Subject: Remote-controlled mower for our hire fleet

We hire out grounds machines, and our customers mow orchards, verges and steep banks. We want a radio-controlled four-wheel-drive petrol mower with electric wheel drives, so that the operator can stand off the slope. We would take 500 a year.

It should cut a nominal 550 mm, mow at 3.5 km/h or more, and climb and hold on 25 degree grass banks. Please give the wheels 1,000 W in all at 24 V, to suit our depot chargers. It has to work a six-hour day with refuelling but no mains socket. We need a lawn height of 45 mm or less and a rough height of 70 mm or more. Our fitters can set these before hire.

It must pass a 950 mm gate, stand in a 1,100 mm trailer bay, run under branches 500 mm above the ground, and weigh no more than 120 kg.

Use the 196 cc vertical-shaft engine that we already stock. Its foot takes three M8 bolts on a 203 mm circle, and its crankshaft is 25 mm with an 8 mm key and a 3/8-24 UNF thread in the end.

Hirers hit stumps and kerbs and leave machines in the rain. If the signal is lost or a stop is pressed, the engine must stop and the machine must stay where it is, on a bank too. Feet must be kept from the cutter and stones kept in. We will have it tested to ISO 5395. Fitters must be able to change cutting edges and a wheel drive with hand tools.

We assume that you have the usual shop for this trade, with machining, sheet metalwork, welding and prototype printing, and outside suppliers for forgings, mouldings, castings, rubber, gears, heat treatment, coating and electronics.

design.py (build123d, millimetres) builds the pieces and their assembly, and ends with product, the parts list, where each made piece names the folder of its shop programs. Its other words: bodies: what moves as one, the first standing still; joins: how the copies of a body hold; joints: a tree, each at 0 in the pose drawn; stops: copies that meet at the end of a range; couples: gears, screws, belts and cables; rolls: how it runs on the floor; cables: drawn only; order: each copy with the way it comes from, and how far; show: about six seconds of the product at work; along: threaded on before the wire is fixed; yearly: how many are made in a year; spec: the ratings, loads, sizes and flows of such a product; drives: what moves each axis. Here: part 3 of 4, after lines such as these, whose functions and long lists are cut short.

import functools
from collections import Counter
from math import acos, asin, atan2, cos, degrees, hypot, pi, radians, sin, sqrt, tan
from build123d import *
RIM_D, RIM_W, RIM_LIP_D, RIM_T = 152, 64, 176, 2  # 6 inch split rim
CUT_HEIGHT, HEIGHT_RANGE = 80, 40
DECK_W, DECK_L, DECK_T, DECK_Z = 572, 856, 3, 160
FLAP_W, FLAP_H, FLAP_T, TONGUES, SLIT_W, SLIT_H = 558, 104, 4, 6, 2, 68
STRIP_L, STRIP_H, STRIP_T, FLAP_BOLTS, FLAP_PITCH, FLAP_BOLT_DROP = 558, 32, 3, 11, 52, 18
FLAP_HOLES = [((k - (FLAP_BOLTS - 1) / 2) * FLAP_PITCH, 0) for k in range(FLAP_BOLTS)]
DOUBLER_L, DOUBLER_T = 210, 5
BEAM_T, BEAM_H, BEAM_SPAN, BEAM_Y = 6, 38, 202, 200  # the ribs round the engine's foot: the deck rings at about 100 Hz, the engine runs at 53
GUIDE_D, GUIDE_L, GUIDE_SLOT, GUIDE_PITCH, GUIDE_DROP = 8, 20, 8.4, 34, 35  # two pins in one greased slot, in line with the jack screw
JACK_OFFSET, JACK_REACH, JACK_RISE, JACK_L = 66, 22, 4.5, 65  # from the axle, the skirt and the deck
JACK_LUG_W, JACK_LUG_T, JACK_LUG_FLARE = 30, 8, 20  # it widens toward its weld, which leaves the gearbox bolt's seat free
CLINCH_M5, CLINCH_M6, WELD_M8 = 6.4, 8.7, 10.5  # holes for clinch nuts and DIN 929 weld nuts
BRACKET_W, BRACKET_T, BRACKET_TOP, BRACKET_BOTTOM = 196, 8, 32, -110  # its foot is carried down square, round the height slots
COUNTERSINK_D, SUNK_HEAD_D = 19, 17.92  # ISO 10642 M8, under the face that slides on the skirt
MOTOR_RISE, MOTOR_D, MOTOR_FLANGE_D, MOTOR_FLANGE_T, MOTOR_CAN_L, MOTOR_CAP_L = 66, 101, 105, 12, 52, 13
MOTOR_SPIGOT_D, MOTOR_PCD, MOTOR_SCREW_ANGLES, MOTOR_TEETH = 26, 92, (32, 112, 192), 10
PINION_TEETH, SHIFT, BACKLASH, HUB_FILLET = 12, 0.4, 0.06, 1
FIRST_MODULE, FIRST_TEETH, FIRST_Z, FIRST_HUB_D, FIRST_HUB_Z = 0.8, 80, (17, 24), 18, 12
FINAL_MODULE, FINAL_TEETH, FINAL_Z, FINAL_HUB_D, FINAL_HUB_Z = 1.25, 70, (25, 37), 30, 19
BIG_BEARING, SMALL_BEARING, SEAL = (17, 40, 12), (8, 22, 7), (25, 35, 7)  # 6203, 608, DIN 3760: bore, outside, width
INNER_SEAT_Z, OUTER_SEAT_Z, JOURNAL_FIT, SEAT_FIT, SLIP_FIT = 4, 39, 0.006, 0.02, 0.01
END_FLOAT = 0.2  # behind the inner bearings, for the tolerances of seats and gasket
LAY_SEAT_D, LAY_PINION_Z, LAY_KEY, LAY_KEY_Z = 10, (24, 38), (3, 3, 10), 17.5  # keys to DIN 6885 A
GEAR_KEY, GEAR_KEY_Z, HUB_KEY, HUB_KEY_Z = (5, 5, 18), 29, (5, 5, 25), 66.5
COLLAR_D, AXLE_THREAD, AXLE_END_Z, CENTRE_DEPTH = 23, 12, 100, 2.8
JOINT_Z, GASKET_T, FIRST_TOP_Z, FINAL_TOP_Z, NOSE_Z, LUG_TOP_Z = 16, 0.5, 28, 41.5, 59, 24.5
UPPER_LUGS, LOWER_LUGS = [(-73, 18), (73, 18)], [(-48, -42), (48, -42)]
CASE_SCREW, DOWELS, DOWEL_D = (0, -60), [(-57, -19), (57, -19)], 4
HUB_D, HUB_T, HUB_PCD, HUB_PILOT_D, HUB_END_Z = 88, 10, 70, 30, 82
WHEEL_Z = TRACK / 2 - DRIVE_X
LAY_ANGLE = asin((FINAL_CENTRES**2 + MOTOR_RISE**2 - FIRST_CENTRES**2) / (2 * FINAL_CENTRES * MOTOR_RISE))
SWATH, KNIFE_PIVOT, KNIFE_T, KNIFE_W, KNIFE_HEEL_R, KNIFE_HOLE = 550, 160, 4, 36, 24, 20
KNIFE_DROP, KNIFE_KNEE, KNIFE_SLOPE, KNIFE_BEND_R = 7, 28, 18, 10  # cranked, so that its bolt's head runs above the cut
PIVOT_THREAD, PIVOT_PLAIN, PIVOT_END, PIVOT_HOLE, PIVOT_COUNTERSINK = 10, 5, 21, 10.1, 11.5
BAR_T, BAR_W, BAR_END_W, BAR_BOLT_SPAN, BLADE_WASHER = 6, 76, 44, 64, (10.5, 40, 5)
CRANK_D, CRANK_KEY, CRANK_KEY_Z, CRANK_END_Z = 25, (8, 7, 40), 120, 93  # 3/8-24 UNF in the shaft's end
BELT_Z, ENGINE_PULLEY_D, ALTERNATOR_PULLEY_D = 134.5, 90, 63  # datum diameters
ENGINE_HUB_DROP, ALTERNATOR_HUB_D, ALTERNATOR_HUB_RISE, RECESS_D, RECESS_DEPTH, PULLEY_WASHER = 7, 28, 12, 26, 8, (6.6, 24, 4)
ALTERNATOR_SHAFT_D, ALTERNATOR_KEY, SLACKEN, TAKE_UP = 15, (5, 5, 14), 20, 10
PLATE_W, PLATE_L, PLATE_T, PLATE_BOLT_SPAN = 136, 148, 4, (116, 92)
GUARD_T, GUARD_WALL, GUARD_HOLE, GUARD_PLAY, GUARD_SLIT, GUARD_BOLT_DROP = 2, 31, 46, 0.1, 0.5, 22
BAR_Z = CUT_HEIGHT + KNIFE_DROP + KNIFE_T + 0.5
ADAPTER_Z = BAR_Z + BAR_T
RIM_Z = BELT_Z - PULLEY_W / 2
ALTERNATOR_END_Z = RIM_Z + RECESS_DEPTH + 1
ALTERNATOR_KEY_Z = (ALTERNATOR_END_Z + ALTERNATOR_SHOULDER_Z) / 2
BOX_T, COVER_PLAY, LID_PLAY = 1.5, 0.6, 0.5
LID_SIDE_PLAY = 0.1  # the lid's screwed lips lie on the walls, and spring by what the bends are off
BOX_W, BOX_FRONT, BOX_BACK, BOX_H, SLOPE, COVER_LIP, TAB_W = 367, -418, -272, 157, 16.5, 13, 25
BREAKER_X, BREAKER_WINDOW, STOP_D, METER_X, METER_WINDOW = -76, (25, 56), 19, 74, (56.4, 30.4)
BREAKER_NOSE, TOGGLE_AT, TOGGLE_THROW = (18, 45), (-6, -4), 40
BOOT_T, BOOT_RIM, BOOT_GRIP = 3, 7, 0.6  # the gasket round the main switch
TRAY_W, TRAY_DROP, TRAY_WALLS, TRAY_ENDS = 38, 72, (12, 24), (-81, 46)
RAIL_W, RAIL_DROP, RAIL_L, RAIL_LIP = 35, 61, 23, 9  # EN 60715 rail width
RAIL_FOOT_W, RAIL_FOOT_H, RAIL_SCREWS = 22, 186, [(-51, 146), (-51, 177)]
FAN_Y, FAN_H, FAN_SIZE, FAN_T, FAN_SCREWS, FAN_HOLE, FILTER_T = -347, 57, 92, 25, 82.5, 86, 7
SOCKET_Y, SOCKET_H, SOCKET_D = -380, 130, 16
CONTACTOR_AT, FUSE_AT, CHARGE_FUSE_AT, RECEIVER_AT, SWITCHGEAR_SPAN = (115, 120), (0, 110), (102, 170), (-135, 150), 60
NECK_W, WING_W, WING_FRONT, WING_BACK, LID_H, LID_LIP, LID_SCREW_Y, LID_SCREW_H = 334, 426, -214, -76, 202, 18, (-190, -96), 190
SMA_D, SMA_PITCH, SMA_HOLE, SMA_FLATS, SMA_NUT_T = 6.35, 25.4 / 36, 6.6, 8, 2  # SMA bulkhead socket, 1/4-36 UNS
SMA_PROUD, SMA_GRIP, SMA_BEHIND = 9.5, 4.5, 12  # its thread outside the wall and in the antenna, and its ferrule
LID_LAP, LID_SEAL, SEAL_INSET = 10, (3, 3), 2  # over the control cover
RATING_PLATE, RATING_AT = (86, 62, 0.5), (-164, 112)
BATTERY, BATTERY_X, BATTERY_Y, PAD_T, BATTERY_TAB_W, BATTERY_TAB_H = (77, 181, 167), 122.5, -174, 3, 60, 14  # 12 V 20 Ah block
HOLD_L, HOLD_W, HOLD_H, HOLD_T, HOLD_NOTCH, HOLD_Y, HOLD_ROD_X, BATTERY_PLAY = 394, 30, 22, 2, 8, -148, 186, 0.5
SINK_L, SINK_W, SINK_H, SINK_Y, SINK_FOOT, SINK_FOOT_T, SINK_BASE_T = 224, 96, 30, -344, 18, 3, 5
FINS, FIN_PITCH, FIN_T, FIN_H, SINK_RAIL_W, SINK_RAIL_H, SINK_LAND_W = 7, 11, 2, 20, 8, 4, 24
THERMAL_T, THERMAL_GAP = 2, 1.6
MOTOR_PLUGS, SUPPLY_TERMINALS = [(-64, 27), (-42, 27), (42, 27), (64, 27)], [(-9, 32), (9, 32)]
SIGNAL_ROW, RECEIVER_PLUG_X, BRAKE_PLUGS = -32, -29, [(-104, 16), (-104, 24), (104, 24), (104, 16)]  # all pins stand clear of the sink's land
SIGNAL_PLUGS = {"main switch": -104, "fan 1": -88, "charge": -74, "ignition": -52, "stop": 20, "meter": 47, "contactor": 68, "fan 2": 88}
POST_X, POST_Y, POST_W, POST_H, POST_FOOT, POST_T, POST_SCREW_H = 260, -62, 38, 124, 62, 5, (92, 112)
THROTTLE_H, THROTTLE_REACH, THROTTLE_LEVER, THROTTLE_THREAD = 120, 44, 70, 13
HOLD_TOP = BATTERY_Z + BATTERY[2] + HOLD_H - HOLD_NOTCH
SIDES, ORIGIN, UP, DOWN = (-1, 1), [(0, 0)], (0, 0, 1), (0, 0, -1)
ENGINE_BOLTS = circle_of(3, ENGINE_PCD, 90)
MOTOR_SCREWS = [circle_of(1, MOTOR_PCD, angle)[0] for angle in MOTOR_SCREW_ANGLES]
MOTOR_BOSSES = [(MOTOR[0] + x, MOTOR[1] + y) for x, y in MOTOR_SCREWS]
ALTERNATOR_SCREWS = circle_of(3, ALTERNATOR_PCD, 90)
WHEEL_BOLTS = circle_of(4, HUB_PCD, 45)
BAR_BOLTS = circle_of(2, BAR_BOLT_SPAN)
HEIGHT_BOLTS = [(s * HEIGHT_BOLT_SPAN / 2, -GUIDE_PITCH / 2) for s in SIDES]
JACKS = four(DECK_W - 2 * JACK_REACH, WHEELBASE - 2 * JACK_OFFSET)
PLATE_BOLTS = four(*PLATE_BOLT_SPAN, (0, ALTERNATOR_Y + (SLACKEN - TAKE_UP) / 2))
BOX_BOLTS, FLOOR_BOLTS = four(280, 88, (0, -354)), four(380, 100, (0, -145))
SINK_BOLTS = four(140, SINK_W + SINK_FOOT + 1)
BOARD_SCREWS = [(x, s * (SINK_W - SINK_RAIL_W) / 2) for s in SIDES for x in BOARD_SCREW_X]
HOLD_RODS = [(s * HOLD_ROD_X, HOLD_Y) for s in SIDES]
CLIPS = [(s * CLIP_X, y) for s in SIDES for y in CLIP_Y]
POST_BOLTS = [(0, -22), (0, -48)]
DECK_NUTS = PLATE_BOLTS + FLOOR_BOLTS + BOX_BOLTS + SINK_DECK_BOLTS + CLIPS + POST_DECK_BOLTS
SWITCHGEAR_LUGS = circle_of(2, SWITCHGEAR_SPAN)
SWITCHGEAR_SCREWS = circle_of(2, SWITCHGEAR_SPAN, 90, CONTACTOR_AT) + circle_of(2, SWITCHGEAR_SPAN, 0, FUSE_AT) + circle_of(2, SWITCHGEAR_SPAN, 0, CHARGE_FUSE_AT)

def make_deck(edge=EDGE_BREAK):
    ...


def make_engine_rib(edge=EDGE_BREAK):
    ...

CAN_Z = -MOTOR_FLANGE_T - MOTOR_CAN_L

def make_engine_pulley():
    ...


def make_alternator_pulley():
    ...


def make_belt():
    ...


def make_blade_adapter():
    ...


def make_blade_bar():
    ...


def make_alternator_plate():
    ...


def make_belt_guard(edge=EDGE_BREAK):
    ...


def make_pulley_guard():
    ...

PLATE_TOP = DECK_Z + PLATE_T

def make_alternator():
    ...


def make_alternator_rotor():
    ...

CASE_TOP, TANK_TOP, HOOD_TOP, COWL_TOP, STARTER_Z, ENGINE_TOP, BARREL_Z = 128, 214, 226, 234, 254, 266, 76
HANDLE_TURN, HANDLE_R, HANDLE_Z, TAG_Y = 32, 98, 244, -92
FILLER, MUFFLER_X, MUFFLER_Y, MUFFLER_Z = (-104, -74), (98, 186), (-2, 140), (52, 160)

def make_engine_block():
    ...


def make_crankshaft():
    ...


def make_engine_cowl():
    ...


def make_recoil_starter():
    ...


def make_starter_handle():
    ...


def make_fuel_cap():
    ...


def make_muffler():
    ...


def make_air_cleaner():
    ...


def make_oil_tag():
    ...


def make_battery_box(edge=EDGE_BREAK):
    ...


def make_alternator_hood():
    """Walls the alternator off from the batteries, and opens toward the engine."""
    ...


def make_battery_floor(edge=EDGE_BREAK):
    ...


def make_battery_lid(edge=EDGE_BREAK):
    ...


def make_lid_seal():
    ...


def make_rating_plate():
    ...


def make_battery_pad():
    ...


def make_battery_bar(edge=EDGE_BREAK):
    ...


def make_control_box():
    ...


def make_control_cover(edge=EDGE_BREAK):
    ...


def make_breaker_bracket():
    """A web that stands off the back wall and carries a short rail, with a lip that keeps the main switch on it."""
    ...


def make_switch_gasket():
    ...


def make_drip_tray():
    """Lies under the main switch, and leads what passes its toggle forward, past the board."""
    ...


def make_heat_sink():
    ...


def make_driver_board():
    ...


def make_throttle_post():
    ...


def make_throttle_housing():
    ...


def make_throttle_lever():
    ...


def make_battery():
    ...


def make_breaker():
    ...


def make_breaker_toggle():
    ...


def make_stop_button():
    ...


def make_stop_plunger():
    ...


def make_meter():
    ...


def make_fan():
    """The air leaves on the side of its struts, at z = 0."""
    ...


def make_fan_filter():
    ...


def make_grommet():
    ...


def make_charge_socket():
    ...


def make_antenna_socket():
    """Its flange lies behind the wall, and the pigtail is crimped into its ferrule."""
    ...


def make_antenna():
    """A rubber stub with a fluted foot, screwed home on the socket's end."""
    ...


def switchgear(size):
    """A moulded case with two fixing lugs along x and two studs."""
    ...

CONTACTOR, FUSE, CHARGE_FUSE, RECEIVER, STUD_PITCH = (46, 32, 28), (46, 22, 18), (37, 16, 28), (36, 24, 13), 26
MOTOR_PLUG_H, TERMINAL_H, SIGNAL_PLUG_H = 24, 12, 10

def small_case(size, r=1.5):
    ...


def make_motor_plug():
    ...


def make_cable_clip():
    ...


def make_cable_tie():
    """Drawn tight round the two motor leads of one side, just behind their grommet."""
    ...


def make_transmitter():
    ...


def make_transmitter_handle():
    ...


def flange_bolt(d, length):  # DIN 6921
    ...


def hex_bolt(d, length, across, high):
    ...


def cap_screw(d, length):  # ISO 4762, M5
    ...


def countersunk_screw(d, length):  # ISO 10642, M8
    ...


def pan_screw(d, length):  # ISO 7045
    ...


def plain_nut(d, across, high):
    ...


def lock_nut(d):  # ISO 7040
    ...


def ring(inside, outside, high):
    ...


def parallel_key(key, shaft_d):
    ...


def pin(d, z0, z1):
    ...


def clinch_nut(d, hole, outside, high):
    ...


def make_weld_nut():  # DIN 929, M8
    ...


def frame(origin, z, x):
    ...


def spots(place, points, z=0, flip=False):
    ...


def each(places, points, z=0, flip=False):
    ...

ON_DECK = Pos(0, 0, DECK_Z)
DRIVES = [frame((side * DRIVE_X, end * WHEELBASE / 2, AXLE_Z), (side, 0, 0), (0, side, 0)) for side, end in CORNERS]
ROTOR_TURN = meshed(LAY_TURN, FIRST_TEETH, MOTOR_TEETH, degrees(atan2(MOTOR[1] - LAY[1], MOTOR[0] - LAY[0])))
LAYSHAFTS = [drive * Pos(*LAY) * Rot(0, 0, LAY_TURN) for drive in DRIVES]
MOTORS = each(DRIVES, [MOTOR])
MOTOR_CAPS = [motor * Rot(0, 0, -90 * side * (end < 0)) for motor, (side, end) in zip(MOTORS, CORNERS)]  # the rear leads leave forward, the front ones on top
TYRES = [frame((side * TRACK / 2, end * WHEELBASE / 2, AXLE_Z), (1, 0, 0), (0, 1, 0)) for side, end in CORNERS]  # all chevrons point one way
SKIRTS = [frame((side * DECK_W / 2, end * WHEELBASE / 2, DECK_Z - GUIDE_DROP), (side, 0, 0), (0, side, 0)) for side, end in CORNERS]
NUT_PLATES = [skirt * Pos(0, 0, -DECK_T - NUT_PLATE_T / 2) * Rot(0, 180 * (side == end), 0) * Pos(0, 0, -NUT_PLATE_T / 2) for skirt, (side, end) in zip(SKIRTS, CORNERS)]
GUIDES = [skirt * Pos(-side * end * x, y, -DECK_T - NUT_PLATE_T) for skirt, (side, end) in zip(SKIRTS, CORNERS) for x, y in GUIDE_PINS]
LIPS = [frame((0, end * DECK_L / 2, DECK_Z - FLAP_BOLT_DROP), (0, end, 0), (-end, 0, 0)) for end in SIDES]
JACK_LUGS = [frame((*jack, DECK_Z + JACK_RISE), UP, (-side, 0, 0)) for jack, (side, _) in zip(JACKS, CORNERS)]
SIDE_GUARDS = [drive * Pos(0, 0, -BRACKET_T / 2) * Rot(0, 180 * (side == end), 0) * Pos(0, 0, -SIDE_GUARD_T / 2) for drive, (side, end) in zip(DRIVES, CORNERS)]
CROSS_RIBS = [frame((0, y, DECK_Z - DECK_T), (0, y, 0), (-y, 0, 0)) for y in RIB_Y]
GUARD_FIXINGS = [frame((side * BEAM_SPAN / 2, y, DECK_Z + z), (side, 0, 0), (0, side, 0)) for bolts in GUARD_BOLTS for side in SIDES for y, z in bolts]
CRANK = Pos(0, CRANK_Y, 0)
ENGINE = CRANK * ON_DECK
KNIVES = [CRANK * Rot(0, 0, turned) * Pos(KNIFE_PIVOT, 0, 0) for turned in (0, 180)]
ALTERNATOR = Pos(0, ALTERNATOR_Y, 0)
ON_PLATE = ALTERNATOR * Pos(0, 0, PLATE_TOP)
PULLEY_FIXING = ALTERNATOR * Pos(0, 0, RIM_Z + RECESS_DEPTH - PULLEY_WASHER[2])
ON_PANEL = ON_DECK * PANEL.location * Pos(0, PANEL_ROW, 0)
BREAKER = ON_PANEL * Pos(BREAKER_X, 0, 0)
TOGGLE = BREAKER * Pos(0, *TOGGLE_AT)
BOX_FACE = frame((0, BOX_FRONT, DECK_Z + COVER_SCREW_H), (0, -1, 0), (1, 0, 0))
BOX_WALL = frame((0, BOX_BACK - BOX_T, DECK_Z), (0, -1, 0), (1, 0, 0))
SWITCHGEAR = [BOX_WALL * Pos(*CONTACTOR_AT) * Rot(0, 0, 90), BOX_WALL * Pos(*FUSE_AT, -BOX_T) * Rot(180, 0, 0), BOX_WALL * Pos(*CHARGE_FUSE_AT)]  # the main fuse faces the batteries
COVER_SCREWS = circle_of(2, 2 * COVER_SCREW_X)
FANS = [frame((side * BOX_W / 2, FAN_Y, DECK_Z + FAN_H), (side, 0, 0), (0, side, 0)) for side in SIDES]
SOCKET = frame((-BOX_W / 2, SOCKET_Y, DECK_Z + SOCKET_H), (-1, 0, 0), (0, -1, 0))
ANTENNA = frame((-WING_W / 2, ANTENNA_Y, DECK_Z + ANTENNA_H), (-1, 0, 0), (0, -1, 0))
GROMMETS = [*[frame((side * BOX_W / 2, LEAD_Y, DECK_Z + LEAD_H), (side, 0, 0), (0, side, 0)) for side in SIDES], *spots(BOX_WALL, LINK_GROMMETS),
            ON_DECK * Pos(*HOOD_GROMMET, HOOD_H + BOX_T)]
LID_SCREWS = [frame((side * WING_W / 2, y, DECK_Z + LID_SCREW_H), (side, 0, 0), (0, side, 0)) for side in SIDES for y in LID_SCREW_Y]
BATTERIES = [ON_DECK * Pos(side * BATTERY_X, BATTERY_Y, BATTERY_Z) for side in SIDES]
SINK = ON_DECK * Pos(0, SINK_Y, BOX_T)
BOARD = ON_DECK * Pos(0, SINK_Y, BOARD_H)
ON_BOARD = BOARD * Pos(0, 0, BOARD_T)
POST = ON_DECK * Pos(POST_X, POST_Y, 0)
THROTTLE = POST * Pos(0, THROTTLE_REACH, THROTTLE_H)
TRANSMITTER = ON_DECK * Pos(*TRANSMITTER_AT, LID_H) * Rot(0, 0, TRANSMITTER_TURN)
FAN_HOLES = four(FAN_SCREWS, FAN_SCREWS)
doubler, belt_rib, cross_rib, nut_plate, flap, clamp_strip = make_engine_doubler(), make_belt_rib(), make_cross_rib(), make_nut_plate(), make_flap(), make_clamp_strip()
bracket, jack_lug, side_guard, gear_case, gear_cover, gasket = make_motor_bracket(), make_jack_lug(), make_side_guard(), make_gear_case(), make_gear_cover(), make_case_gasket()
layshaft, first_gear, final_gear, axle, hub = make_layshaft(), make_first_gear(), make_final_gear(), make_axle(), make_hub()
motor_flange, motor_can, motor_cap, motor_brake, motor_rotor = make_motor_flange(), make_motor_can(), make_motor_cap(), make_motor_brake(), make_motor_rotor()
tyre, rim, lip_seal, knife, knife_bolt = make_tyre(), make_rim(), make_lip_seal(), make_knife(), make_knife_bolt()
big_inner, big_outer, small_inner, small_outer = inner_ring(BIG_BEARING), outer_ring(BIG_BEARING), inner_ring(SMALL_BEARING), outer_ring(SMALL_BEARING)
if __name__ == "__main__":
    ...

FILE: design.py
    lay_key, gear_key, hub_key = parallel_key(LAY_KEY, LAY_SEAT_D), parallel_key(GEAR_KEY, BIG_BEARING[0]), parallel_key(HUB_KEY, BIG_BEARING[0])
    m6_bolt, m6_long, m8_bolt, m8_long, m8_through = (flange_bolt(*size) for size in ((6, 12), (6, 16), (8, 16), (8, 20), (8, 45)))
    case_screw, motor_screw, m8_sunk = cap_screw(5, 20), cap_screw(5, 35), countersunk_screw(8, 45)
    m3_pan, m5_pan, m5_long_pan, fan_screw = pan_screw(3, 8), pan_screw(5, 8), pan_screw(5, 16), pan_screw(4, 40)
    m4_nut, m6_nut, m8_nut, m10_nut, m12_nut = (lock_nut(d) for d in (4, 6, 8, 10, 12))
    jack_screw, jack_washer, jack_collar = hex_bolt(8, JACK_L, 13, 5.3), ring(8.4, 16, 1.6), plain_nut(8, 13, 4)
    jack_nut, guide_pin = make_weld_nut(), pin(GUIDE_D, 0, GUIDE_L)
    m5_clinch, m6_clinch, rod_nut = clinch_nut(5, CLINCH_M5, 8.7, 2), clinch_nut(6, CLINCH_M6, 11, 4), plain_nut(6, 10, 5.2)
    dowel, tie_rod, axle_washer, cable_tie = pin(DOWEL_D, 0, 12), pin(6, -210, 0), ring(13, 24, 2.5), make_cable_tie()
    battery, pad, fan, fan_filter, grommet, clip = make_battery(), make_battery_pad(), make_fan(), make_fan_filter(), make_grommet(), make_cable_clip()
    motor_plug, terminal = make_motor_plug(), small_case((10, 10, TERMINAL_H), 1)
    signal_plug = small_case((7.5, 5.8, SIGNAL_PLUG_H), 0.5)
    big_seats = [drive * Pos(0, 0, z) for drive in DRIVES for z in (INNER_SEAT_Z + END_FLOAT, OUTER_SEAT_Z)]
    small_seats = [shaft * Pos(0, 0, z) for shaft in LAYSHAFTS for z in (INNER_SEAT_Z + END_FLOAT, OUTER_SEAT_Z)]

    assembly = Compound(children=[
        ON_DECK * make_deck(),  # Deck-1
        *[spot * m6_clinch for spot in spots(ON_DECK, DECK_NUTS, -DECK_T, flip=True)],  # Deck nut
        *[spot * Rot(0, 0, 90) * jack_nut for spot in spots(ON_DECK, JACKS, -DECK_T, flip=True)],  # Jack nut
        *[spot * m6_clinch for spot in each(LIPS, FLAP_HOLES, -DECK_T, flip=True)],  # Flap nut
        ENGINE * Pos(0, 0, -DECK_T - DOUBLER_T) * doubler,  # Engine doubler-1
        *[frame((side * (BEAM_SPAN + BEAM_T) / 2 - BEAM_T / 2, 0, DECK_Z), (1, 0, 0), (0, 1, 0)) * belt_rib for side in SIDES],  # Belt rib
        frame((0, BEAM_Y, DECK_Z - DECK_T), (0, 1, 0), (-1, 0, 0)) * make_engine_rib(),  # Engine rib-1
        *[place * cross_rib for place in CROSS_RIBS],  # Cross rib
        *[place * nut_plate for place in NUT_PLATES],  # Nut plate
        *[lip * flap for lip in LIPS],  # Flap
        *[lip * Pos(0, 0, FLAP_T) * clamp_strip for lip in LIPS],  # Clamp strip
        *[spot * m6_long for spot in each(LIPS, FLAP_HOLES, FLAP_T + STRIP_T)],  # Flap bolt
        *[spot * m8_long for spot in each(SKIRTS, HEIGHT_BOLTS, BRACKET_T)],  # Height bolt
        *[place * guide_pin for place in GUIDES],  # Guide pin
        *[drive * bracket for drive in DRIVES],  # Motor bracket
        *[place * jack_lug for place in JACK_LUGS],  # Jack lug
        *[place * side_guard for place in SIDE_GUARDS],  # Side guard
        *[place * Pos(0, 0, JACK_LUG_T) * jack_washer for place in JACK_LUGS],  # Jack washer
        *[place * Pos(0, 0, JACK_LUG_T + 1.6) * jack_screw for place in JACK_LUGS],  # Jack screw
        *[spot * jack_collar for spot in each(JACK_LUGS, ORIGIN, -0.3, flip=True)],  # Jack collar
        *[drive * gear_case for drive in DRIVES],  # Gear case
        *[drive * Pos(0, 0, JOINT_Z) * gasket for drive in DRIVES],  # Case gasket
        *[drive * gear_cover for drive in DRIVES],  # Gear cover
        *[spot * dowel for spot in each(DRIVES, DOWELS, JOINT_Z - 6)],  # Dowel
        *[spot * case_screw for spot in each(DRIVES, [CASE_SCREW], LUG_TOP_Z)],  # Case screw
        *[spot * m8_sunk for spot in each(DRIVES, LOWER_LUGS, (COUNTERSINK_D - SUNK_HEAD_D) / 2 - BRACKET_T, flip=True)],  # Lower gearbox bolt
        *[spot * m8_through for spot in each(DRIVES, UPPER_LUGS, -BRACKET_T, flip=True)],  # Upper gearbox bolt
        *[spot * m8_nut for spot in each(DRIVES, UPPER_LUGS + LOWER_LUGS, LUG_TOP_Z)],  # Gearbox nut
        *[place * motor_flange for place in MOTORS],  # Motor flange
        *[place * motor_can for place in MOTORS],  # Motor stator
        *[place * motor_cap for place in MOTOR_CAPS],  # Motor end cap
        *[place * motor_brake for place in MOTOR_CAPS],  # Motor brake
        *[place * Rot(0, 0, ROTOR_TURN) * motor_rotor for place in MOTORS],  # Motor rotor
        *[spot * motor_screw for spot in each(DRIVES, MOTOR_BOSSES, LUG_TOP_Z)],  # Motor screw
        *[shaft * layshaft for shaft in LAYSHAFTS],  # Layshaft
        *[shaft * Pos(0, 0, LAY_KEY_Z) * lay_key for shaft in LAYSHAFTS],  # Layshaft key
        *[shaft * first_gear for shaft in LAYSHAFTS],  # First gear
        *[place * small_inner for place in small_seats],  # Layshaft bearing inner ring
        *[place * small_outer for place in small_seats],  # Layshaft bearing outer ring
        *[drive * axle for drive in DRIVES],  # Axle
        *[drive * Pos(0, 0, GEAR_KEY_Z) * gear_key for drive in DRIVES],  # Gear key
        *[drive * final_gear for drive in DRIVES],  # Final gear
        *[place * big_inner for place in big_seats],  # Axle bearing inner ring
        *[place * big_outer for place in big_seats],  # Axle bearing outer ring
        *[drive * Pos(0, 0, NOSE_Z - SEAL[2]) * lip_seal for drive in DRIVES],  # Lip seal
        *[drive * Pos(0, 0, HUB_KEY_Z) * hub_key for drive in DRIVES],  # Hub key
        *[drive * hub for drive in DRIVES],  # Hub
        *[drive * Pos(0, 0, HUB_END_Z) * axle_washer for drive in DRIVES],  # Axle washer
        *[drive * Pos(0, 0, HUB_END_Z + 2.5) * m12_nut for drive in DRIVES],  # Axle nut
        *[drive * Pos(0, 0, WHEEL_Z) * rim for drive in DRIVES],  # Rim
        *[place * tyre for place in TYRES],  # Tyre
        *[spot * m8_bolt for spot in each(DRIVES, WHEEL_BOLTS, WHEEL_Z + RIM_T)],  # Wheel bolt
        ENGINE * make_engine_block(),  # Engine block-1
        ENGINE * make_crankshaft(),  # Crankshaft-1
        ENGINE * make_engine_cowl(),  # Engine cowl-1
        ENGINE * make_recoil_starter(),  # Recoil starter-1
        ENGINE * Rot(0, 0, HANDLE_TURN) * Pos(0, -HANDLE_R, HANDLE_Z) * make_starter_handle(),  # Starter handle-1
        ENGINE * Pos(*FILLER, TANK_TOP + 4) * make_fuel_cap(),  # Fuel cap-1
        ENGINE * make_muffler(),  # Muffler-1
        ENGINE * make_air_cleaner(),  # Air cleaner-1
        ENGINE * frame((149, TAG_Y, 162), (0, -1, 0), (1, 0, 0)) * Rot(0, 0, 16) * make_oil_tag(),  # Oil tag-1
        *[spot * flange_bolt(8, 25) for spot in spots(ENGINE, ENGINE_BOLTS, -DECK_T - DOUBLER_T, flip=True)],  # Engine bolt
        CRANK * Pos(0, 0, CRANK_KEY_Z) * parallel_key(CRANK_KEY, CRANK_D),  # Crank key-1
        CRANK * Pos(0, 0, RIM_Z) * make_engine_pulley(),  # Engine pulley-1
        CRANK * Pos(0, 0, ADAPTER_Z) * make_blade_adapter(),  # Blade adapter-1
        CRANK * Pos(0, 0, BAR_Z) * make_blade_bar(),  # Blade bar-1
        *[spot * m8_bolt for spot in spots(CRANK, BAR_BOLTS, BAR_Z, flip=True)],  # Bar bolt
        CRANK * Pos(0, 0, BAR_Z - BLADE_WASHER[2]) * ring(*BLADE_WASHER),  # Blade washer-1
        CRANK * Pos(0, 0, BAR_Z - BLADE_WASHER[2]) * Rot(180, 0, 0) * hex_bolt(25.4 * 3 / 8, 25.4 * 1.25, 25.4 * 9 / 16, 6),  # Blade bolt-1
        *[place * Pos(0, 0, CUT_HEIGHT) * knife for place in KNIVES],  # Knife
        *[place * Pos(0, 0, BAR_Z) * knife_bolt for place in KNIVES],  # Knife bolt
        *[spot * m10_nut for spot in each(KNIVES, ORIGIN, ADAPTER_Z)],  # Knife nut
        ALTERNATOR * ON_DECK * make_alternator_plate(),  # Alternator plate-1
        ON_PLATE * make_alternator(),  # Alternator-1
        ON_PLATE * make_alternator_rotor(),  # Alternator rotor-1
        *[spot * m6_bolt for spot in spots(ON_PLATE, ALTERNATOR_SCREWS, -PLATE_T, flip=True)],  # Alternator bolt

        *[spot * m6_bolt for spot in spots(ON_DECK, PLATE_BOLTS, PLATE_T)],  # Tension bolt
        ALTERNATOR * Pos(0, 0, ALTERNATOR_KEY_Z) * parallel_key(ALTERNATOR_KEY, ALTERNATOR_SHAFT_D),  # Alternator key-1
        ALTERNATOR * Pos(0, 0, RIM_Z) * make_alternator_pulley(),  # Alternator pulley-1
        PULLEY_FIXING * ring(*PULLEY_WASHER),  # Pulley washer-1
        PULLEY_FIXING * Rot(180, 0, 0) * hex_bolt(6, 16, 10, 4),  # Pulley bolt-1
        Pos(0, 0, BELT_Z) * make_belt(),  # Belt-1
        ON_DECK * make_belt_guard(),  # Belt guard-1
        ON_DECK * make_pulley_guard(),  # Pulley guard-1
        *[spot * m6_clinch for spot in each(GUARD_FIXINGS, ORIGIN, -GUARD_PLAY - GUARD_T, flip=True)],  # Guard nut
        *[spot * m6_long for spot in each(GUARD_FIXINGS, ORIGIN, BEAM_T)],  # Guard bolt
        ON_DECK * make_battery_box(),  # Battery box-1
        ON_DECK * make_battery_floor(),  # Battery floor-1
        ON_DECK * make_alternator_hood(),  # Alternator hood-1
        ON_DECK * make_battery_lid(),  # Battery lid-1
        ON_DECK * Pos(0, BOX_BACK - LID_LAP + SEAL_INSET, LID_H - BOX_T) * make_lid_seal(),  # Lid seal-1
        frame((WING_W / 2, RATING_AT[0], DECK_Z + RATING_AT[1]), (1, 0, 0), (0, 1, 0)) * make_rating_plate(),  # Rating plate-1
        *[spot * m5_clinch for spot in each(LID_SCREWS, ORIGIN, -BOX_T, flip=True)],  # Lid nut
        *[spot * m5_pan for spot in each(LID_SCREWS, ORIGIN, BOX_T + LID_SIDE_PLAY)],  # Lid screw
        *[spot * m6_bolt for spot in spots(ON_DECK, FLOOR_BOLTS + BOX_BOLTS, BOX_T)],  # Box bolt
        *[place * Pos(0, 0, -PAD_T) * pad for place in BATTERIES],  # Battery pad
        *[place * battery for place in BATTERIES],  # Battery
        ON_DECK * Pos(0, HOLD_Y, HOLD_TOP) * make_battery_bar(),  # Battery bar-1
        *[spot * tie_rod for spot in spots(ON_DECK, HOLD_RODS, HOLD_TOP + 10)],  # Battery rod
        *[spot * rod_nut for spot in spots(ON_DECK, HOLD_RODS, BOX_T)],  # Rod nut
        *[spot * m6_nut for spot in spots(ON_DECK, HOLD_RODS, -DECK_T, flip=True) + spots(ON_DECK, HOLD_RODS, HOLD_TOP)],  # Battery nut
        ON_DECK * make_control_box(),  # Control box-1
        ON_DECK * make_control_cover(),  # Control cover-1
        *[spot * m5_clinch for spot in each([BOX_FACE, ON_PANEL], COVER_SCREWS, -2 * BOX_T, flip=True)],  # Cover nut
        *[spot * m5_pan for spot in each([BOX_FACE, ON_PANEL], COVER_SCREWS)],  # Cover screw
        ON_DECK * make_breaker_bracket(),  # Breaker bracket-1
        BREAKER * Pos(RAIL_L / 2 + BOX_T, 0, -TRAY_DROP) * make_drip_tray(),  # Drip tray-1
        BREAKER * Pos(0, 0, -BOX_T - BOOT_T) * make_switch_gasket(),  # Switch gasket-1
        *[spot * m5_clinch for spot in spots(BOX_WALL, RAIL_SCREWS, -BOX_T, flip=True)],  # Rail nut
        *[spot * m5_pan for spot in spots(BOX_WALL, RAIL_SCREWS, BOX_T)],  # Rail screw
        BREAKER * make_breaker(),  # Main switch-1
        TOGGLE * Rot(TOGGLE_THROW, 0, 0) * make_breaker_toggle(),  # Main switch toggle-1
        ON_PANEL * make_stop_button(),  # Stop button-1
        ON_PANEL * make_stop_plunger(),  # Stop plunger-1
        ON_PANEL * Pos(0, 0, -BOX_T - 3) * plain_nut(STOP_D, 22, 3),  # Stop button nut-1
        ON_PANEL * Pos(METER_X, 0, 0) * make_meter(),  # Battery meter-1
        FANS[0] * Pos(0, 0, -BOX_T - FAN_T) * fan,  # Fan-1
        FANS[1] * Pos(0, 0, -BOX_T) * Rot(180, 0, 0) * fan,  # Fan-2
        *[place * fan_filter for place in FANS],  # Fan filter
        *[spot * fan_screw for spot in each(FANS, FAN_HOLES, FILTER_T)],  # Fan screw
        *[spot * m4_nut for spot in each(FANS, FAN_HOLES, -BOX_T - FAN_T, flip=True)],  # Fan nut
        *[place * grommet for place in GROMMETS],  # Grommet
        *[place * Pos(0, 0, -BOX_T - 7.3) * cable_tie for place in GROMMETS[:2]],  # Cable tie
        SOCKET * make_charge_socket(),  # Charge socket-1
        SOCKET * Pos(0, 0, -BOX_T - 3) * plain_nut(SOCKET_D, 19, 3),  # Socket nut-1
        SWITCHGEAR[0] * switchgear(CONTACTOR),  # Contactor-1
        SWITCHGEAR[1] * switchgear(FUSE),  # Fuse-1
        SWITCHGEAR[2] * switchgear(CHARGE_FUSE),  # Charge fuse-1
        BOX_WALL * Pos(*RECEIVER_AT) * small_case(RECEIVER),  # Receiver-1
        ANTENNA * make_antenna_socket(),  # Antenna socket-1
        ANTENNA * plain_nut(SMA_D, SMA_FLATS, SMA_NUT_T),  # Antenna nut-1
        ANTENNA * Pos(0, 0, SMA_PROUD) * make_antenna(),  # Antenna-1
        *[spot * m5_clinch for spot in each(SWITCHGEAR, SWITCHGEAR_LUGS, -BOX_T, flip=True)],  # Wall nut
        *[spot * m5_pan for spot in each(SWITCHGEAR, SWITCHGEAR_LUGS, 3)],  # Switchgear screw
        SINK * make_heat_sink(),  # Heat sink-1
        BOARD * Pos(0, 0, -THERMAL_GAP) * small_case((SINK_L - 10, SINK_LAND_W, THERMAL_T)),  # Thermal pad-1
        BOARD * make_driver_board(),  # Driver board-1
        *[spot * m3_pan for spot in spots(ON_BOARD, BOARD_SCREWS)],  # Board screw
        *[spot * m6_bolt for spot in spots(SINK, SINK_BOLTS, SINK_FOOT_T)],  # Sink bolt
        *[spot * Rot(0, 0, 90) * motor_plug for spot in spots(ON_BOARD, MOTOR_PLUGS)],  # Motor plug
        *[spot * terminal for spot in spots(ON_BOARD, SUPPLY_TERMINALS)],  # Supply terminal
        *[ON_BOARD * Pos(x, SIGNAL_ROW) * signal_plug for x in SIGNAL_PLUGS.values()],  # Signal plug
        *[spot * signal_plug for spot in spots(ON_BOARD, BRAKE_PLUGS)],  # Brake plug
        ON_BOARD * Pos(RECEIVER_PLUG_X, SIGNAL_ROW) * small_case((15, 5.8, SIGNAL_PLUG_H), 0.5),  # Receiver plug-1
        POST * make_throttle_post(),  # Throttle post-1
        *[spot * m6_bolt for spot in spots(POST, POST_BOLTS, POST_T)],  # Post bolt
        THROTTLE * make_throttle_housing(),  # Throttle housing-1
        THROTTLE * make_throttle_lever(),  # Throttle lever-1
        *[POST * frame((0, -POST_T, h), (0, -1, 0), (1, 0, 0)) * m5_long_pan for h in POST_SCREW_H],  # Throttle screw
        *[ON_DECK * Pos(x, y) * Rot(0, 0, 180 * (x < 0)) * clip for x, y in CLIPS],  # Cable clip
        *[spot * m6_bolt for spot in spots(ON_DECK, CLIPS, 1.6)],  # Clip bolt
        TRANSMITTER * make_transmitter(),  # Transmitter-1
        TRANSMITTER * make_transmitter_handle(),  # Transmitter handle-1
    ])


# ================================================================ the product
def copies(name, count, group=0):
    """The names of a piece's copies; with group, of those that belong to that corner, end or knife."""
    return [f"{name}-{group * count + k + 1}" for k in range(count)]


def of(group, *names, count=1):
    return [copy for name in names for copy in copies(name, count, group)]


def made(name, material, finish):
    return {name: {"folder": name.lower().replace(" ", "_"), "material": material, "finish": finish}}


def bought(what, *names, **facts):
    return {name: {"bought": what, **facts} for name in names}


def thread(d, pitch, start, end, male=False):
    return {"male": male, "d": d, "pitch": pitch, "from": list(start), "to": list(end)}


def tapped(d, places, z0, z1):
    return [thread(d, COARSE[d], (x, y, z0), (x, y, z1)) for x, y in places]


def flanged(d, length, *names):
    return bought(f"serrated hex flange bolt DIN 6921 M{d}x{length} 8.8", *names, finish="zinc steel", material="steel", threads=[thread(d, COARSE[d], (0, 0, 0), (0, 0, -length), True)])


def at(place, *point):
    return [round(v, 2) for v in (place * Pos(*point)).position]


def way(place, *direction):
    return [round(v, 4) for v in (place * Pos(*direction)).position - place.position]


COARSE = {3: 0.5, 5: 0.8, 6: 1, 8: 1.25, 10: 1.5, 12: 1.75}
BLACK, RED, STEEL, SHEET = "#1d1e21 paint", "#dc1c2e paint", "mild steel S235", "steel DC01"
GEAR_STEEL, TOUGH_STEEL = "case-hardening steel 16MnCr5", "alloy steel 42CrMo4"
MOTOR_NAME, ENGINE_NAME = "brushed DC motor 24 V 250 W 3000 rpm with 10-tooth pinion and spring-applied brake 1 N m, 6 W", "vertical-shaft four-stroke petrol engine 196 cc, recoil start"
ALTERNATOR_NAME, WHEEL_NAME = "alternator 27.4 V 500 W with fan, temperature-compensated regulator and fuse", "tiller wheel 3.50-6 with tube and split rim"
THROTTLE_NAME, BREAKER_NAME = "mower throttle control with friction lever", "main switch: DC circuit breaker 3 A for a 35 mm rail"
STOP_NAME, SOCKET_NAME, RADIO_NAME = "latching stop button 19 mm, 24 V 5 A", "charging socket GX16, 2 poles, 24 V 2 A", "radio transmitter 2.4 GHz with engine stop switch and four AA cells"

pieces = {
    **made("Deck", STEEL, BLACK), **made("Engine doubler", STEEL, BLACK), **made("Belt rib", STEEL, BLACK), **made("Cross rib", STEEL, BLACK), **made("Nut plate", STEEL, BLACK),
    **made("Flap", "rubber NR", "#4d3e33 rubber"), **made("Clamp strip", STEEL, BLACK), **made("Motor bracket", STEEL, BLACK),
    **made("Gear case", "aluminium A380", "aluminium"), **made("Gear cover", "aluminium A380", "aluminium"), **made("Case gasket", "card", "#55604f card"),
    **made("Layshaft", GEAR_STEEL, "steel"), **made("First gear", GEAR_STEEL, "steel"), **made("Final gear", GEAR_STEEL, "steel"),
    **made("Axle", TOUGH_STEEL, "blackened steel"), **made("Hub", "steel C45", "zinc steel"),
    **made("Engine pulley", "steel C45", "zinc steel"), **made("Alternator pulley", "steel C45", "zinc steel"), **made("Blade adapter", "steel C45", "zinc steel"),
    **made("Blade bar", "structural steel S355", "zinc steel"), **made("Knife bolt", TOUGH_STEEL, "blackened steel"),
    **made("Knife", TOUGH_STEEL, BLACK),
    **made("Alternator plate", STEEL, BLACK), **made("Belt guard", STEEL, BLACK), **made("Throttle post", STEEL, BLACK),
    **made("Battery box", SHEET, RED), **made("Battery floor", SHEET, RED), **made("Battery lid", SHEET, RED), **made("Battery bar", STEEL, "zinc steel"),
    **made("Battery pad", "rubber EPDM", "black rubber"), **made("Rating plate", "aluminium 5052-H32", "black paint"),
    **made("Control box", SHEET, RED), **made("Control cover", SHEET, RED), **made("Breaker bracket", SHEET, "zinc steel"),
    **made("Heat sink", "aluminium 6063-T6", "aluminium"), **made("Driver board", "FR4", "green plastic"),
    **made("Engine rib", STEEL, BLACK), **made("Jack lug", STEEL, BLACK), **made("Side guard", STEEL, BLACK), **made("Pulley guard", STEEL, BLACK), **made("Alternator hood", SHEET, RED),
    **made("Drip tray", SHEET, "zinc steel"), **made("Switch gasket", "rubber EPDM", "black rubber"),

    **bought(MOTOR_NAME, "Motor flange", finish="aluminium", material="aluminium", grams=250, threads=tapped(5, MOTOR_SCREWS, 0, -MOTOR_FLANGE_T)),
    **bought(MOTOR_NAME, "Motor stator", finish="#24262b paint", material="steel", grams=850),
    **bought(MOTOR_NAME, "Motor end cap", finish="aluminium", material="aluminium", grams=170),
    **bought(MOTOR_NAME, "Motor brake", finish="zinc steel", material="steel", grams=240),
    **bought(MOTOR_NAME, "Motor rotor", finish="steel", material="steel", grams=1100),
    **bought(WHEEL_NAME, "Tyre", finish="#2b2c30 rubber", material="rubber", grams=1750),
    **bought(WHEEL_NAME, "Rim", finish="#ecebe4 paint", material="steel", grams=1100),
    **bought(ENGINE_NAME, "Engine block", finish="aluminium", material="aluminium", grams=6200, threads=tapped(8, ENGINE_BOLTS, 0, 22)),
    **bought(ENGINE_NAME, "Crankshaft", finish="steel", material="steel", grams=3900, threads=[thread(9.525, 25.4 / 24, (0, 0, CRANK_END_Z - DECK_Z), (0, 0, CRANK_END_Z - DECK_Z + 32))]),
    **bought(ENGINE_NAME, "Engine cowl", finish="#d8283a plastic", material="PA6", grams=1100),
    **bought(ENGINE_NAME, "Recoil starter", finish="#24262b paint", material="steel", grams=500),
    **bought(ENGINE_NAME, "Starter handle", "Fuel cap", finish="black plastic", material="PA6", grams=30),
    **bought(ENGINE_NAME, "Muffler", finish="#3a3d44 paint", material="steel", grams=950),
    **bought(ENGINE_NAME, "Air cleaner", finish="black plastic", material="PP", grams=280),
    **bought(ENGINE_NAME, "Oil tag", finish="#f7d51d plastic", material="PP", grams=2),
    **bought(ALTERNATOR_NAME, "Alternator", finish="aluminium", material="aluminium", grams=1900, threads=tapped(6, ALTERNATOR_SCREWS, 0, 12)),
    **bought(ALTERNATOR_NAME, "Alternator rotor", finish="steel", material="steel", grams=1100, threads=tapped(6, ORIGIN, ALTERNATOR_END_Z - PLATE_TOP, ALTERNATOR_END_Z + 14 - PLATE_TOP)),
    **bought("V-belt Z 26.5, datum length 692", "Belt", finish="black rubber", material="rubber", grams=40),
    **bought("sealed lead-acid battery 12 V 20 Ah", "Battery", finish="#202226 plastic", material="ABS", grams=6100),
    **bought(THROTTLE_NAME, "Throttle housing", finish="#2a2c31 plastic", material="PA6", grams=90, threads=[thread(5, 0.8, (0, -THROTTLE_REACH, h - THROTTLE_H), (0, THROTTLE_THREAD - THROTTLE_REACH, h - THROTTLE_H)) for h in POST_SCREW_H]),
    **bought(THROTTLE_NAME, "Throttle lever", finish="black plastic", material="PA6", grams=25),
    **bought(BREAKER_NAME, "Main switch", finish="white plastic", material="PA6", grams=110),
    **bought(BREAKER_NAME, "Main switch toggle", finish="#c81e32 plastic", material="PA6", grams=2),
    **bought(STOP_NAME, "Stop button", finish="#9c1424 plastic", material="PA6", grams=14, threads=[thread(STOP_D, 1, (0, 0, 0), (0, 0, -16), True)]),
    **bought(STOP_NAME, "Stop plunger", finish="#b81828 plastic", material="PA6", grams=2),
    **bought("panel nut M19x1", "Stop button nut", finish="zinc steel", material="steel", threads=[thread(STOP_D, 1, (0, 0, 0), (0, 0, 3))]),
    **bought(SOCKET_NAME, "Charge socket", finish="chrome", material="zinc", grams=12, threads=[thread(SOCKET_D, 1, (0, 0, 0), (0, 0, -14), True)]),
    **bought("panel nut M16x1", "Socket nut", finish="zinc steel", material="steel", threads=[thread(SOCKET_D, 1, (0, 0, 0), (0, 0, 3))]),
    **bought("snap-in battery meter 24 V 0.2 W", "Battery meter", finish="#252c3a plastic", material="ABS", grams=22),
    **bought("fan 92 x 25, 24 V 2 W", "Fan", finish="black plastic", material="PBT", grams=90),
    **bought("fan filter 92 mm with foam mat", "Fan filter", finish="black plastic", material="ABS", grams=25),
    **bought("contactor 24 V 100 A, coil 4 W", "Contactor", finish="black plastic", material="PA6", grams=120),
    **bought("MIDI fuse 100 A in its holder", "Fuse", finish="black plastic", material="PA6", grams=40),
    **bought("blade fuse 3 A in its holder", "Charge fuse", finish="black plastic", material="PA6", grams=20),
    **bought("radio receiver 2.4 GHz 5 V 0.2 W, three channels, failsafe preset to stop", "Receiver", finish="black plastic", material="ABS", grams=10),
    **bought("sealed SMA bulkhead socket with 600 mm RG178 pigtail and U.FL plug", "Antenna socket", finish="chrome", material="stainless steel", grams=6,
             threads=[thread(SMA_D, SMA_PITCH, (0, 0, -BOX_T), (0, 0, SMA_PROUD), True)]),
    **bought("panel nut 1/4-36", "Antenna nut", finish="chrome", material="stainless steel", threads=[thread(SMA_D, SMA_PITCH, (0, 0, 0), (0, 0, SMA_NUT_T))]),
    **bought("stub antenna 2.4 GHz with SMA plug, IP67", "Antenna", finish="black plastic", material="TPE", grams=7, threads=[thread(SMA_D, SMA_PITCH, (0, 0, -SMA_GRIP), (0, 0, 0))]),
    **bought(RADIO_NAME, "Transmitter", finish="#e2dedd plastic", material="ABS", grams=420),
    **bought(RADIO_NAME, "Transmitter handle", finish="chrome", material="steel", grams=15),
    **bought("XT60 connector pair 60 A", "Motor plug", finish="#e8b820 plastic", material="PA6", grams=7),
    **bought("board screw terminal M5 100 A", "Supply terminal", finish="brass", material="brass", grams=7),
    **bought("JST XH connector pair, 2 ways", "Signal plug", "Brake plug", finish="white plastic", material="PA6", grams=1),
    **bought("JST XH connector pair, 5 ways", "Receiver plug", finish="white plastic", material="PA6", grams=1),
    **bought("soft thermal pad 2 mm, 3 W/mK", "Thermal pad", finish="#9aa7b8 rubber", material="silicone", grams=27),
    **bought("self-adhesive EPDM foam tape 3 x 3", "Lid seal", finish="black rubber", material="foam"),
    **bought("rubber grommet 18 x 24", "Grommet", finish="black rubber", material="rubber"),
    **bought("cable tie 4.8 x 120", "Cable tie", finish="black plastic", material="PA6"),
    **bought("P-clip 7 mm", "Cable clip", finish="zinc steel", material="steel"),
    **bought("shaft seal DIN 3760 A 25x35x7 NBR", "Lip seal", finish="black rubber", material="rubber NBR"),
    **bought("ball bearing 6203-2RS", "Axle bearing inner ring", "Axle bearing outer ring", finish="steel", material="steel"),
    **bought("ball bearing 608-2RS", "Layshaft bearing inner ring", "Layshaft bearing outer ring", finish="steel", material="steel"),
    **{name: {"bought": "parallel key DIN 6885 A {}x{}x{}".format(*key), "finish": "steel", "material": "steel"}
       for name, key in (("Layshaft key", LAY_KEY), ("Gear key", GEAR_KEY), ("Hub key", HUB_KEY), ("Crank key", CRANK_KEY), ("Alternator key", ALTERNATOR_KEY))},
    **flanged(6, 12, "Alternator bolt", "Tension bolt", "Box bolt", "Sink bolt", "Post bolt", "Clip bolt"), **flanged(6, 16, "Flap bolt", "Guard bolt"),
    **flanged(8, 16, "Wheel bolt", "Bar bolt"), **flanged(8, 20, "Height bolt"), **flanged(8, 25, "Engine bolt"),
    **flanged(8, 45, "Upper gearbox bolt"), **bought("ISO10642 M8x45", "Lower gearbox bolt", finish="zinc steel"),
    **bought("hex bolt 3/8-24 UNF x 1 1/4, grade 8", "Blade bolt", finish="zinc steel", material="steel", threads=[thread(9.525, 25.4 / 24, (0, 0, 0), (0, 0, -31.75), True)]),
    **bought("hardened washer 10.5 x 40 x 5, 38 HRC", "Blade washer", finish="zinc steel", material="steel"),
    **bought("heavy washer 6.6 x 24 x 4", "Pulley washer", finish="zinc steel", material="steel"),
    # screws without a serrated flange or a lock nut go into their metal threads with thread-locker
    **bought("ISO4017 M6x16", "Pulley bolt"), **bought("ISO4762 M5x35", "Motor screw"), **bought("ISO4762 M5x20", "Case screw"), **bought("ISO2338 4x12", "Dowel"),
    **bought("ISO7045 M5x8", "Lid screw", "Cover screw", "Switchgear screw", "Rail screw", finish="zinc steel"), **bought("ISO7045 M5x16", "Throttle screw", finish="zinc steel"),
    **bought("ISO7045 M3x8", "Board screw"), **bought("ISO7045 M4x40", "Fan screw", finish="zinc steel"), **bought("ISO10511 M4", "Fan nut"),
    **bought("ISO4017 M8x65", "Jack screw"), **bought("ISO7089 M8", "Jack washer"), **bought("ISO4035 M8", "Jack collar"), **bought("ISO2338 8x20", "Guide pin"),
    **bought("hexagon weld nut DIN 929 M8", "Jack nut", finish="steel", material="steel", threads=tapped(8, ORIGIN, -0.9, 5.6)),
    **bought("ISO4032 M6", "Rod nut"), **bought("ISO7040 M6", "Battery nut"), **bought("ISO7040 M8", "Gearbox nut", finish="zinc steel"), **bought("ISO7040 M10", "Knife nut"),
    **bought("ISO7040 M12", "Axle nut"), **bought("ISO7089 M12", "Axle washer"), **bought("ROD M6x210", "Battery rod"),
    **bought("CLINCH M5", "Lid nut", "Cover nut", "Wall nut", "Rail nut"), **bought("CLINCH M6", "Deck nut", "Guard nut", "Flap nut"),
}
pieces["Axle"]["threads"] = [thread(AXLE_THREAD, COARSE[AXLE_THREAD], (0, 0, HUB_END_Z + 1), (0, 0, AXLE_END_Z), True)]
pieces["Knife bolt"]["threads"] = [thread(PIVOT_THREAD, COARSE[PIVOT_THREAD], (0, 0, PIVOT_PLAIN), (0, 0, PIVOT_END), True)]

ENGINE_PARTS = of(0, "Engine block", "Crankshaft", "Engine cowl", "Recoil starter", "Starter handle", "Fuel cap", "Muffler", "Air cleaner", "Oil tag")
BOARD_PLUGS = copies("Motor plug", 4) + copies("Supply terminal", 2) + copies("Signal plug", len(SIGNAL_PLUGS)) + copies("Brake plug", 4) + of(0, "Receiver plug")
GUARDS = of(0, "Belt guard", "Pulley guard")
PLACES = ["rear left", "rear right", "front left", "front right"]  # the engine end leads
FINAL_RATIO, FIRST_RATIO = FINAL_TEETH / PINION_TEETH, FIRST_TEETH / MOTOR_TEETH
MOTOR_TORQUE, MOTOR_PEAK, MOTOR_RPM, GEAR_EFFICIENCY, ENGINE_RPM = 0.8, 1.5, 3000, 0.9, 3200  # 4 km/h at rated load, and 5 km/h on the level at 27.4 V
JACK_TURNS = 360 * HEIGHT_RANGE / COARSE[8]
ACROSS, LEFT, RIGHT, BACK, AHEAD = [1, 0, 0], (-1, 0, 0), (1, 0, 0), (0, -1, 0), (0, 1, 0)


def put(names, source, travel):
    return {"put": [names] if isinstance(names, str) else names, "from": list(source), "travel": travel}


def group(name, first, *steps):
    return {"group": name, "steps": [{"put": [first] if isinstance(first, str) else first}, *steps]}


def hinge(name, on, moves, point, axis, **facts):
    return {"name": name, "type": "hinge", "on": on, "moves": moves, "at": point, "axis": list(axis), **facts}


bodies = {
    "frame": ["Deck-1"],
    "cutter": of(0, "Crankshaft", "Crank key", "Engine pulley", "Blade adapter", "Blade bar", "Blade washer", "Blade bolt") + of(0, "Bar bolt", "Knife bolt", "Knife nut", count=2),
    "knife 1": ["Knife-1"], "knife 2": ["Knife-2"],
    "alternator rotor": of(0, "Alternator rotor", "Alternator key", "Alternator pulley", "Pulley washer", "Pulley bolt"),
    "throttle lever": ["Throttle lever-1"], "main switch toggle": ["Main switch toggle-1"], "stop plunger": ["Stop plunger-1"],
}
joints = [
    hinge("cutter", "frame", "cutter", at(CRANK, 0, 0, BELT_Z), DOWN),
    *[hinge(f"knife {k + 1}", "cutter", f"knife {k + 1}", at(place, 0, 0, CUT_HEIGHT + KNIFE_DROP + KNIFE_T / 2), UP, holds_by="load") for k, place in enumerate(KNIVES)],
    hinge("alternator", "frame", "alternator rotor", at(ALTERNATOR, 0, 0, BELT_Z), DOWN),
    hinge("throttle", "frame", "throttle lever", at(THROTTLE, 0, 0, 0), ACROSS, range=[-32, 28], holds_by=["Throttle housing-1", "Throttle lever-1"]),
    hinge("main switch", "frame", "main switch toggle", at(TOGGLE, 0, 0, 0), ACROSS, range=[-2 * TOGGLE_THROW, 0], holds_by=["Main switch-1", "Main switch toggle-1"]),
    {"name": "stop", "type": "slide", "on": "frame", "moves": "stop plunger", "at": at(ON_PANEL, 0, 0, 0), "axis": way(ON_PANEL, *DOWN), "range": [0, 3], "holds_by": ["Stop button-1", "Stop plunger-1"]},
]
couples = [{"follows": "alternator", "drive": "cutter", "between": ["Alternator pulley-1", "Engine pulley-1"], "belt": "Belt-1"}]
drives = [{"joint": "cutter", "by": ["Engine block-1", "Crankshaft-1"], "rated": 10.5, "peak": 12, "speed": 6 * ENGINE_RPM}]
stops = []
joins = [
    *[[copy, "Deck-1", "weld"] for copy in [*of(0, "Engine doubler", "Engine rib"), *copies("Belt rib", 2), *copies("Cross rib", 3), *of(0, "Nut plate", "Jack nut", count=4)]],  # MIG, stitched
    *[[f"Cross rib-{rib}", f"Nut plate-{plate}", "weld"] for rib, plate in ((1, 1), (1, 2), (2, 1), (2, 2), (3, 3), (3, 4))],
    *[[copy, rib, "weld"] for copy in ("Engine doubler-1", "Engine rib-1", "Cross rib-2") for rib in copies("Belt rib", 2)], ["Engine doubler-1", "Engine rib-1", "weld"],
    *[[copy, "Deck-1", "press"] for copy in [*copies("Deck nut", len(DECK_NUTS)), *copies("Flap nut", 2 * FLAP_BOLTS)]],
    *[[copy, cover, "press"] for k, cover in enumerate(GUARDS) for copy in copies("Guard nut", 4, k)],
    ["Battery floor-1", "Battery box-1", "weld"], ["Alternator hood-1", "Battery floor-1", "weld"], ["Alternator hood-1", "Battery box-1", "weld"],  # MIG, stitched
    ["Drip tray-1", "Breaker bracket-1", "weld"],  # spot-welded
    ["Switch gasket-1", "Control cover-1", "glue"], ["Lid seal-1", "Battery lid-1", "glue"],  # self-adhesive
    ["Rating plate-1", "Battery box-1", "glue"], ["Receiver-1", "Control box-1", "glue"], ["Thermal pad-1", "Heat sink-1", "glue"],  # self-adhesive
    *[[copy, "Battery floor-1", "glue"] for copy in copies("Battery pad", 2)],
    *[[copy, "Battery box-1", "press"] for copy in copies("Lid nut", 4)],
    *[[copy, "Control box-1", "press"] for copy in copies("Cover nut", 4) + copies("Wall nut", len(SWITCHGEAR_SCREWS)) + copies("Rail nut", 2)],
    *[[copy, "Control box-1", "snap"] for copy in copies("Grommet", 4)], ["Grommet-5", "Alternator hood-1", "snap"],
    ["Battery meter-1", "Control cover-1", "snap"], ["Main switch-1", "Breaker bracket-1", "snap"],
    *[[copy, "Driver board-1", "solder"] for copy in BOARD_PLUGS],  # of each connector pair the socket is soldered and the plug pushed into it
    ["Transmitter-1", "Battery lid-1", "rests"],
]
order = [
    {"put": ["Deck-1"]}, put(copies("Deck nut", len(DECK_NUTS)), DOWN, 20), put(copies("Jack nut", 4), DOWN, 20),
    put(copies("Flap nut", FLAP_BOLTS), AHEAD, 20), put(copies("Flap nut", FLAP_BOLTS, 1), BACK, 20),
    put("Engine doubler-1", DOWN, 100), put(copies("Nut plate", 4), DOWN, 100), put(copies("Cross rib", 3), DOWN, 100), put("Engine rib-1", DOWN, 100), put(copies("Belt rib", 2), DOWN, 100),
]

for k, (name, drive) in enumerate(zip(PLACES, DRIVES)):
    out, inward, key_side, lay_side = way(drive, *UP), way(drive, *DOWN), way(drive, 1, 0, 0), way(LAYSHAFTS[k], 1, 0, 0)
    one = lambda piece: f"{piece}-{k + 1}"
    big_in, big_out, small_in, small_out = (copies(f"{shaft} bearing {side} ring", 2, k) for shaft in ("Axle", "Layshaft") for side in ("inner", "outer"))
    motor = of(k, "Motor flange", "Motor stator", "Motor end cap", "Motor brake")
    bodies[f"{name} drive"] = (of(k, "Motor bracket", "Jack lug", "Side guard", "Gear case", "Case gasket", "Gear cover", "Case screw", "Lip seal") + motor + big_out + small_out
                               + of(k, "Dowel", "Lower gearbox bolt", "Upper gearbox bolt", count=2) + copies("Motor screw", 3, k) + copies("Gearbox nut", 4, k))
    bodies[f"{name} jack"] = of(k, "Jack screw", "Jack washer", "Jack collar")
    bodies[f"{name} wheel"] = of(k, "Axle", "Gear key", "Final gear", "Hub key", "Hub", "Axle washer", "Axle nut", "Rim", "Tyre") + big_in + copies("Wheel bolt", 4, k)
    bodies[f"{name} layshaft"] = of(k, "Layshaft", "Layshaft key", "First gear") + small_in
    bodies[f"{name} rotor"] = of(k, "Motor rotor")
    height_bolts, guide_pins = copies("Height bolt", 2, k), copies("Guide pin", 2, k)
    joints += [
        # set with the engine off: a ring spanner slackens the two clamp bolts from beside the tyre, and the jack screw lifts or lowers the corner, 1.25 a turn;
        # the wheel stays on the ground while the deck sinks
        {"name": f"{name} height", "type": "slide", "on": "frame", "moves": f"{name} drive", "at": at(SKIRTS[k], 0, 0, 0), "axis": list(UP), "range": [0, HEIGHT_RANGE], "holds_by": [height_bolts[0], one("Motor bracket")]},
        hinge(f"{name} jack", f"{name} drive", f"{name} jack", at(JACK_LUGS[k], 0, 0, JACK_LUG_T / 2), UP, range=[0, JACK_TURNS], holds_by=[one("Jack screw"), one("Jack nut")]),  # its thread locks itself
        hinge(f"{name} wheel", f"{name} drive", f"{name} wheel", at(drive, 0, 0, OUTER_SEAT_Z), ACROSS),
        hinge(f"{name} layshaft", f"{name} drive", f"{name} layshaft", at(LAYSHAFTS[k], 0, 0, FINAL_Z[0]), ACROSS),
        hinge(f"{name} rotor", f"{name} drive", f"{name} rotor", at(MOTORS[k], 0, 0, CAN_Z / 2), ACROSS),
    ]
    stops += [{"joint": f"{name} height", "at": end, "between": [one("Motor bracket"), guide]} for end, guide in zip((HEIGHT_RANGE, 0), guide_pins)]
    couples += [
        {"follows": f"{name} height", "drive": f"{name} jack", "ratio": HEIGHT_RANGE / JACK_TURNS, "between": [one("Jack nut"), one("Jack screw")]},
        {"follows": f"{name} layshaft", "drive": f"{name} wheel", "ratio": -FINAL_RATIO, "between": [one("Layshaft"), one("Final gear")]},
        {"follows": f"{name} rotor", "drive": f"{name} layshaft", "ratio": -FIRST_RATIO, "between": [one("Motor rotor"), one("First gear")]},
    ]
    gain = FINAL_RATIO * FIRST_RATIO
    drives.append({"joint": f"{name} wheel", "by": [one("Motor stator"), one("Motor rotor")], "rated": round(MOTOR_TORQUE * gain * GEAR_EFFICIENCY),
                   "peak": round(MOTOR_PEAK * gain * GEAR_EFFICIENCY), "speed": round(6 * MOTOR_RPM / gain), "brake": True})
    joins += [
        [one("Jack lug"), one("Motor bracket"), "weld"], [one("Side guard"), one("Motor bracket"), "weld"], *[[copy, one("Nut plate"), "press"] for copy in guide_pins],
        [one("Jack collar"), one("Jack screw"), "glue"],  # high-strength thread-locker
        *[[copy, one("Gear case"), "press"] for copy in copies("Dowel", 2, k)],
        *[[copy, one("Gear cover"), "press"] for copy in [big_out[1], one("Lip seal")]],
        *[[copy, one("Layshaft"), "press"] for copy in [*small_in, one("First gear")]], [big_in[0], one("Axle"), "press"],
    ]
    order += [
        group(f"{name} gearmotor", one("Gear case"),
              put(copies("Dowel", 2, k), out, 20),
              # each bearing is pressed on by its tight ring; the two shafts then slide into the case together, in mesh
              group(f"{name} gears", one("Axle"), put(one("Gear key"), key_side, 15), put(one("Final gear"), out, 90), put([big_in[0], big_out[0]], inward, 20),
                    group(f"{name} layshaft", one("Layshaft"), put(one("Layshaft key"), lay_side, 15), put(one("First gear"), inward, 30),
                          put([small_in[0], small_out[0]], inward, 15), put([small_in[1], small_out[1]], out, 15)),
                    put(f"@{name} layshaft", way(drive, cos(LAY_ANGLE), sin(LAY_ANGLE), 0), 40)),
              put(f"@{name} gears", out, 50), put(one("Case gasket"), out, 100),
              # the case is packed with 60 g of EP 2 lithium grease, and the motor's pilot is set in sealant
              group(f"{name} cover", one("Gear cover"), put([big_in[1], big_out[1]], inward, 50), put(one("Lip seal"), out, 15)),
              put(f"@{name} cover", out, 100), put(one("Case screw"), out, 40),
              put(motor + of(k, "Motor rotor"), inward, 40), put(copies("Motor screw", 3, k), out, 40),
              group(f"{name} bracket", one("Motor bracket"), put(one("Jack lug"), inward, 20), put(one("Side guard"), (AHEAD, BACK)[k // 2], 20)),
              put(f"@{name} bracket", inward, 100), put(of(k, "Lower gearbox bolt", "Upper gearbox bolt", count=2), inward, 50), put(copies("Gearbox nut", 4, k), out, 30),
              put(one("Hub key"), key_side, 4) | {"path": [[3.2 * v for v in key_side], [50 * v for v in out]]}, put(one("Hub"), out, 60), put(one("Axle washer"), out, 30), put(one("Axle nut"), out, 30)),
        put(guide_pins, out, 30), put(f"@{name} gearmotor", out, 130), put(height_bolts, out, 40),
        put(one("Jack collar"), inward, 25), put(one("Jack washer"), UP, 20), put(one("Jack screw"), UP, 70),
        put(of(k, "Rim", "Tyre"), out, 100), put(copies("Wheel bolt", 4, k), out, 60),
    ]

PANEL_OUT, PANEL_IN = way(ON_PANEL, *UP), way(ON_PANEL, *DOWN)
order += [
    put(ENGINE_PARTS, UP, 100), put(copies("Engine bolt", 3), DOWN, 40),
    group("alternator", of(0, "Alternator", "Alternator rotor"), put("Alternator plate-1", DOWN, 60), put(copies("Alternator bolt", 3), DOWN, 30), put("Alternator key-1", RIGHT, 15),
          put("Alternator pulley-1", DOWN, 40), put("Pulley washer-1", DOWN, 20), put("Pulley bolt-1", DOWN, 20)),
    put("@alternator", UP, 80), put(copies("Tension bolt", 4), UP, 30),
    put("Crank key-1", RIGHT, 15), put("Engine pulley-1", DOWN, 80),
    {"put": ["Belt-1"], "in_place": "wound"},  # an endless belt, rolled on with the plate slackened and then tensioned
    *[step for k, cover in enumerate(GUARDS) for step in (
        group(f"guard {k + 1}", cover, put(copies("Guard nut", 2, 2 * k), RIGHT, 15), put(copies("Guard nut", 2, 2 * k + 1), LEFT, 15)),
        put(f"@guard {k + 1}", DOWN, 100), put(copies("Guard bolt", 2, 2 * k), LEFT, 30), put(copies("Guard bolt", 2, 2 * k + 1), RIGHT, 30))],
    put("Blade adapter-1", DOWN, 60),
    group("cutter bar", "Blade bar-1", put(copies("Knife", 2), DOWN, 20), put(copies("Knife bolt", 2), DOWN, 40), put(copies("Knife nut", 2), UP, 30)),
    put("@cutter bar", DOWN, 50), put(copies("Bar bolt", 2), DOWN, 30), put("Blade washer-1", DOWN, 20), put("Blade bolt-1", DOWN, 50),
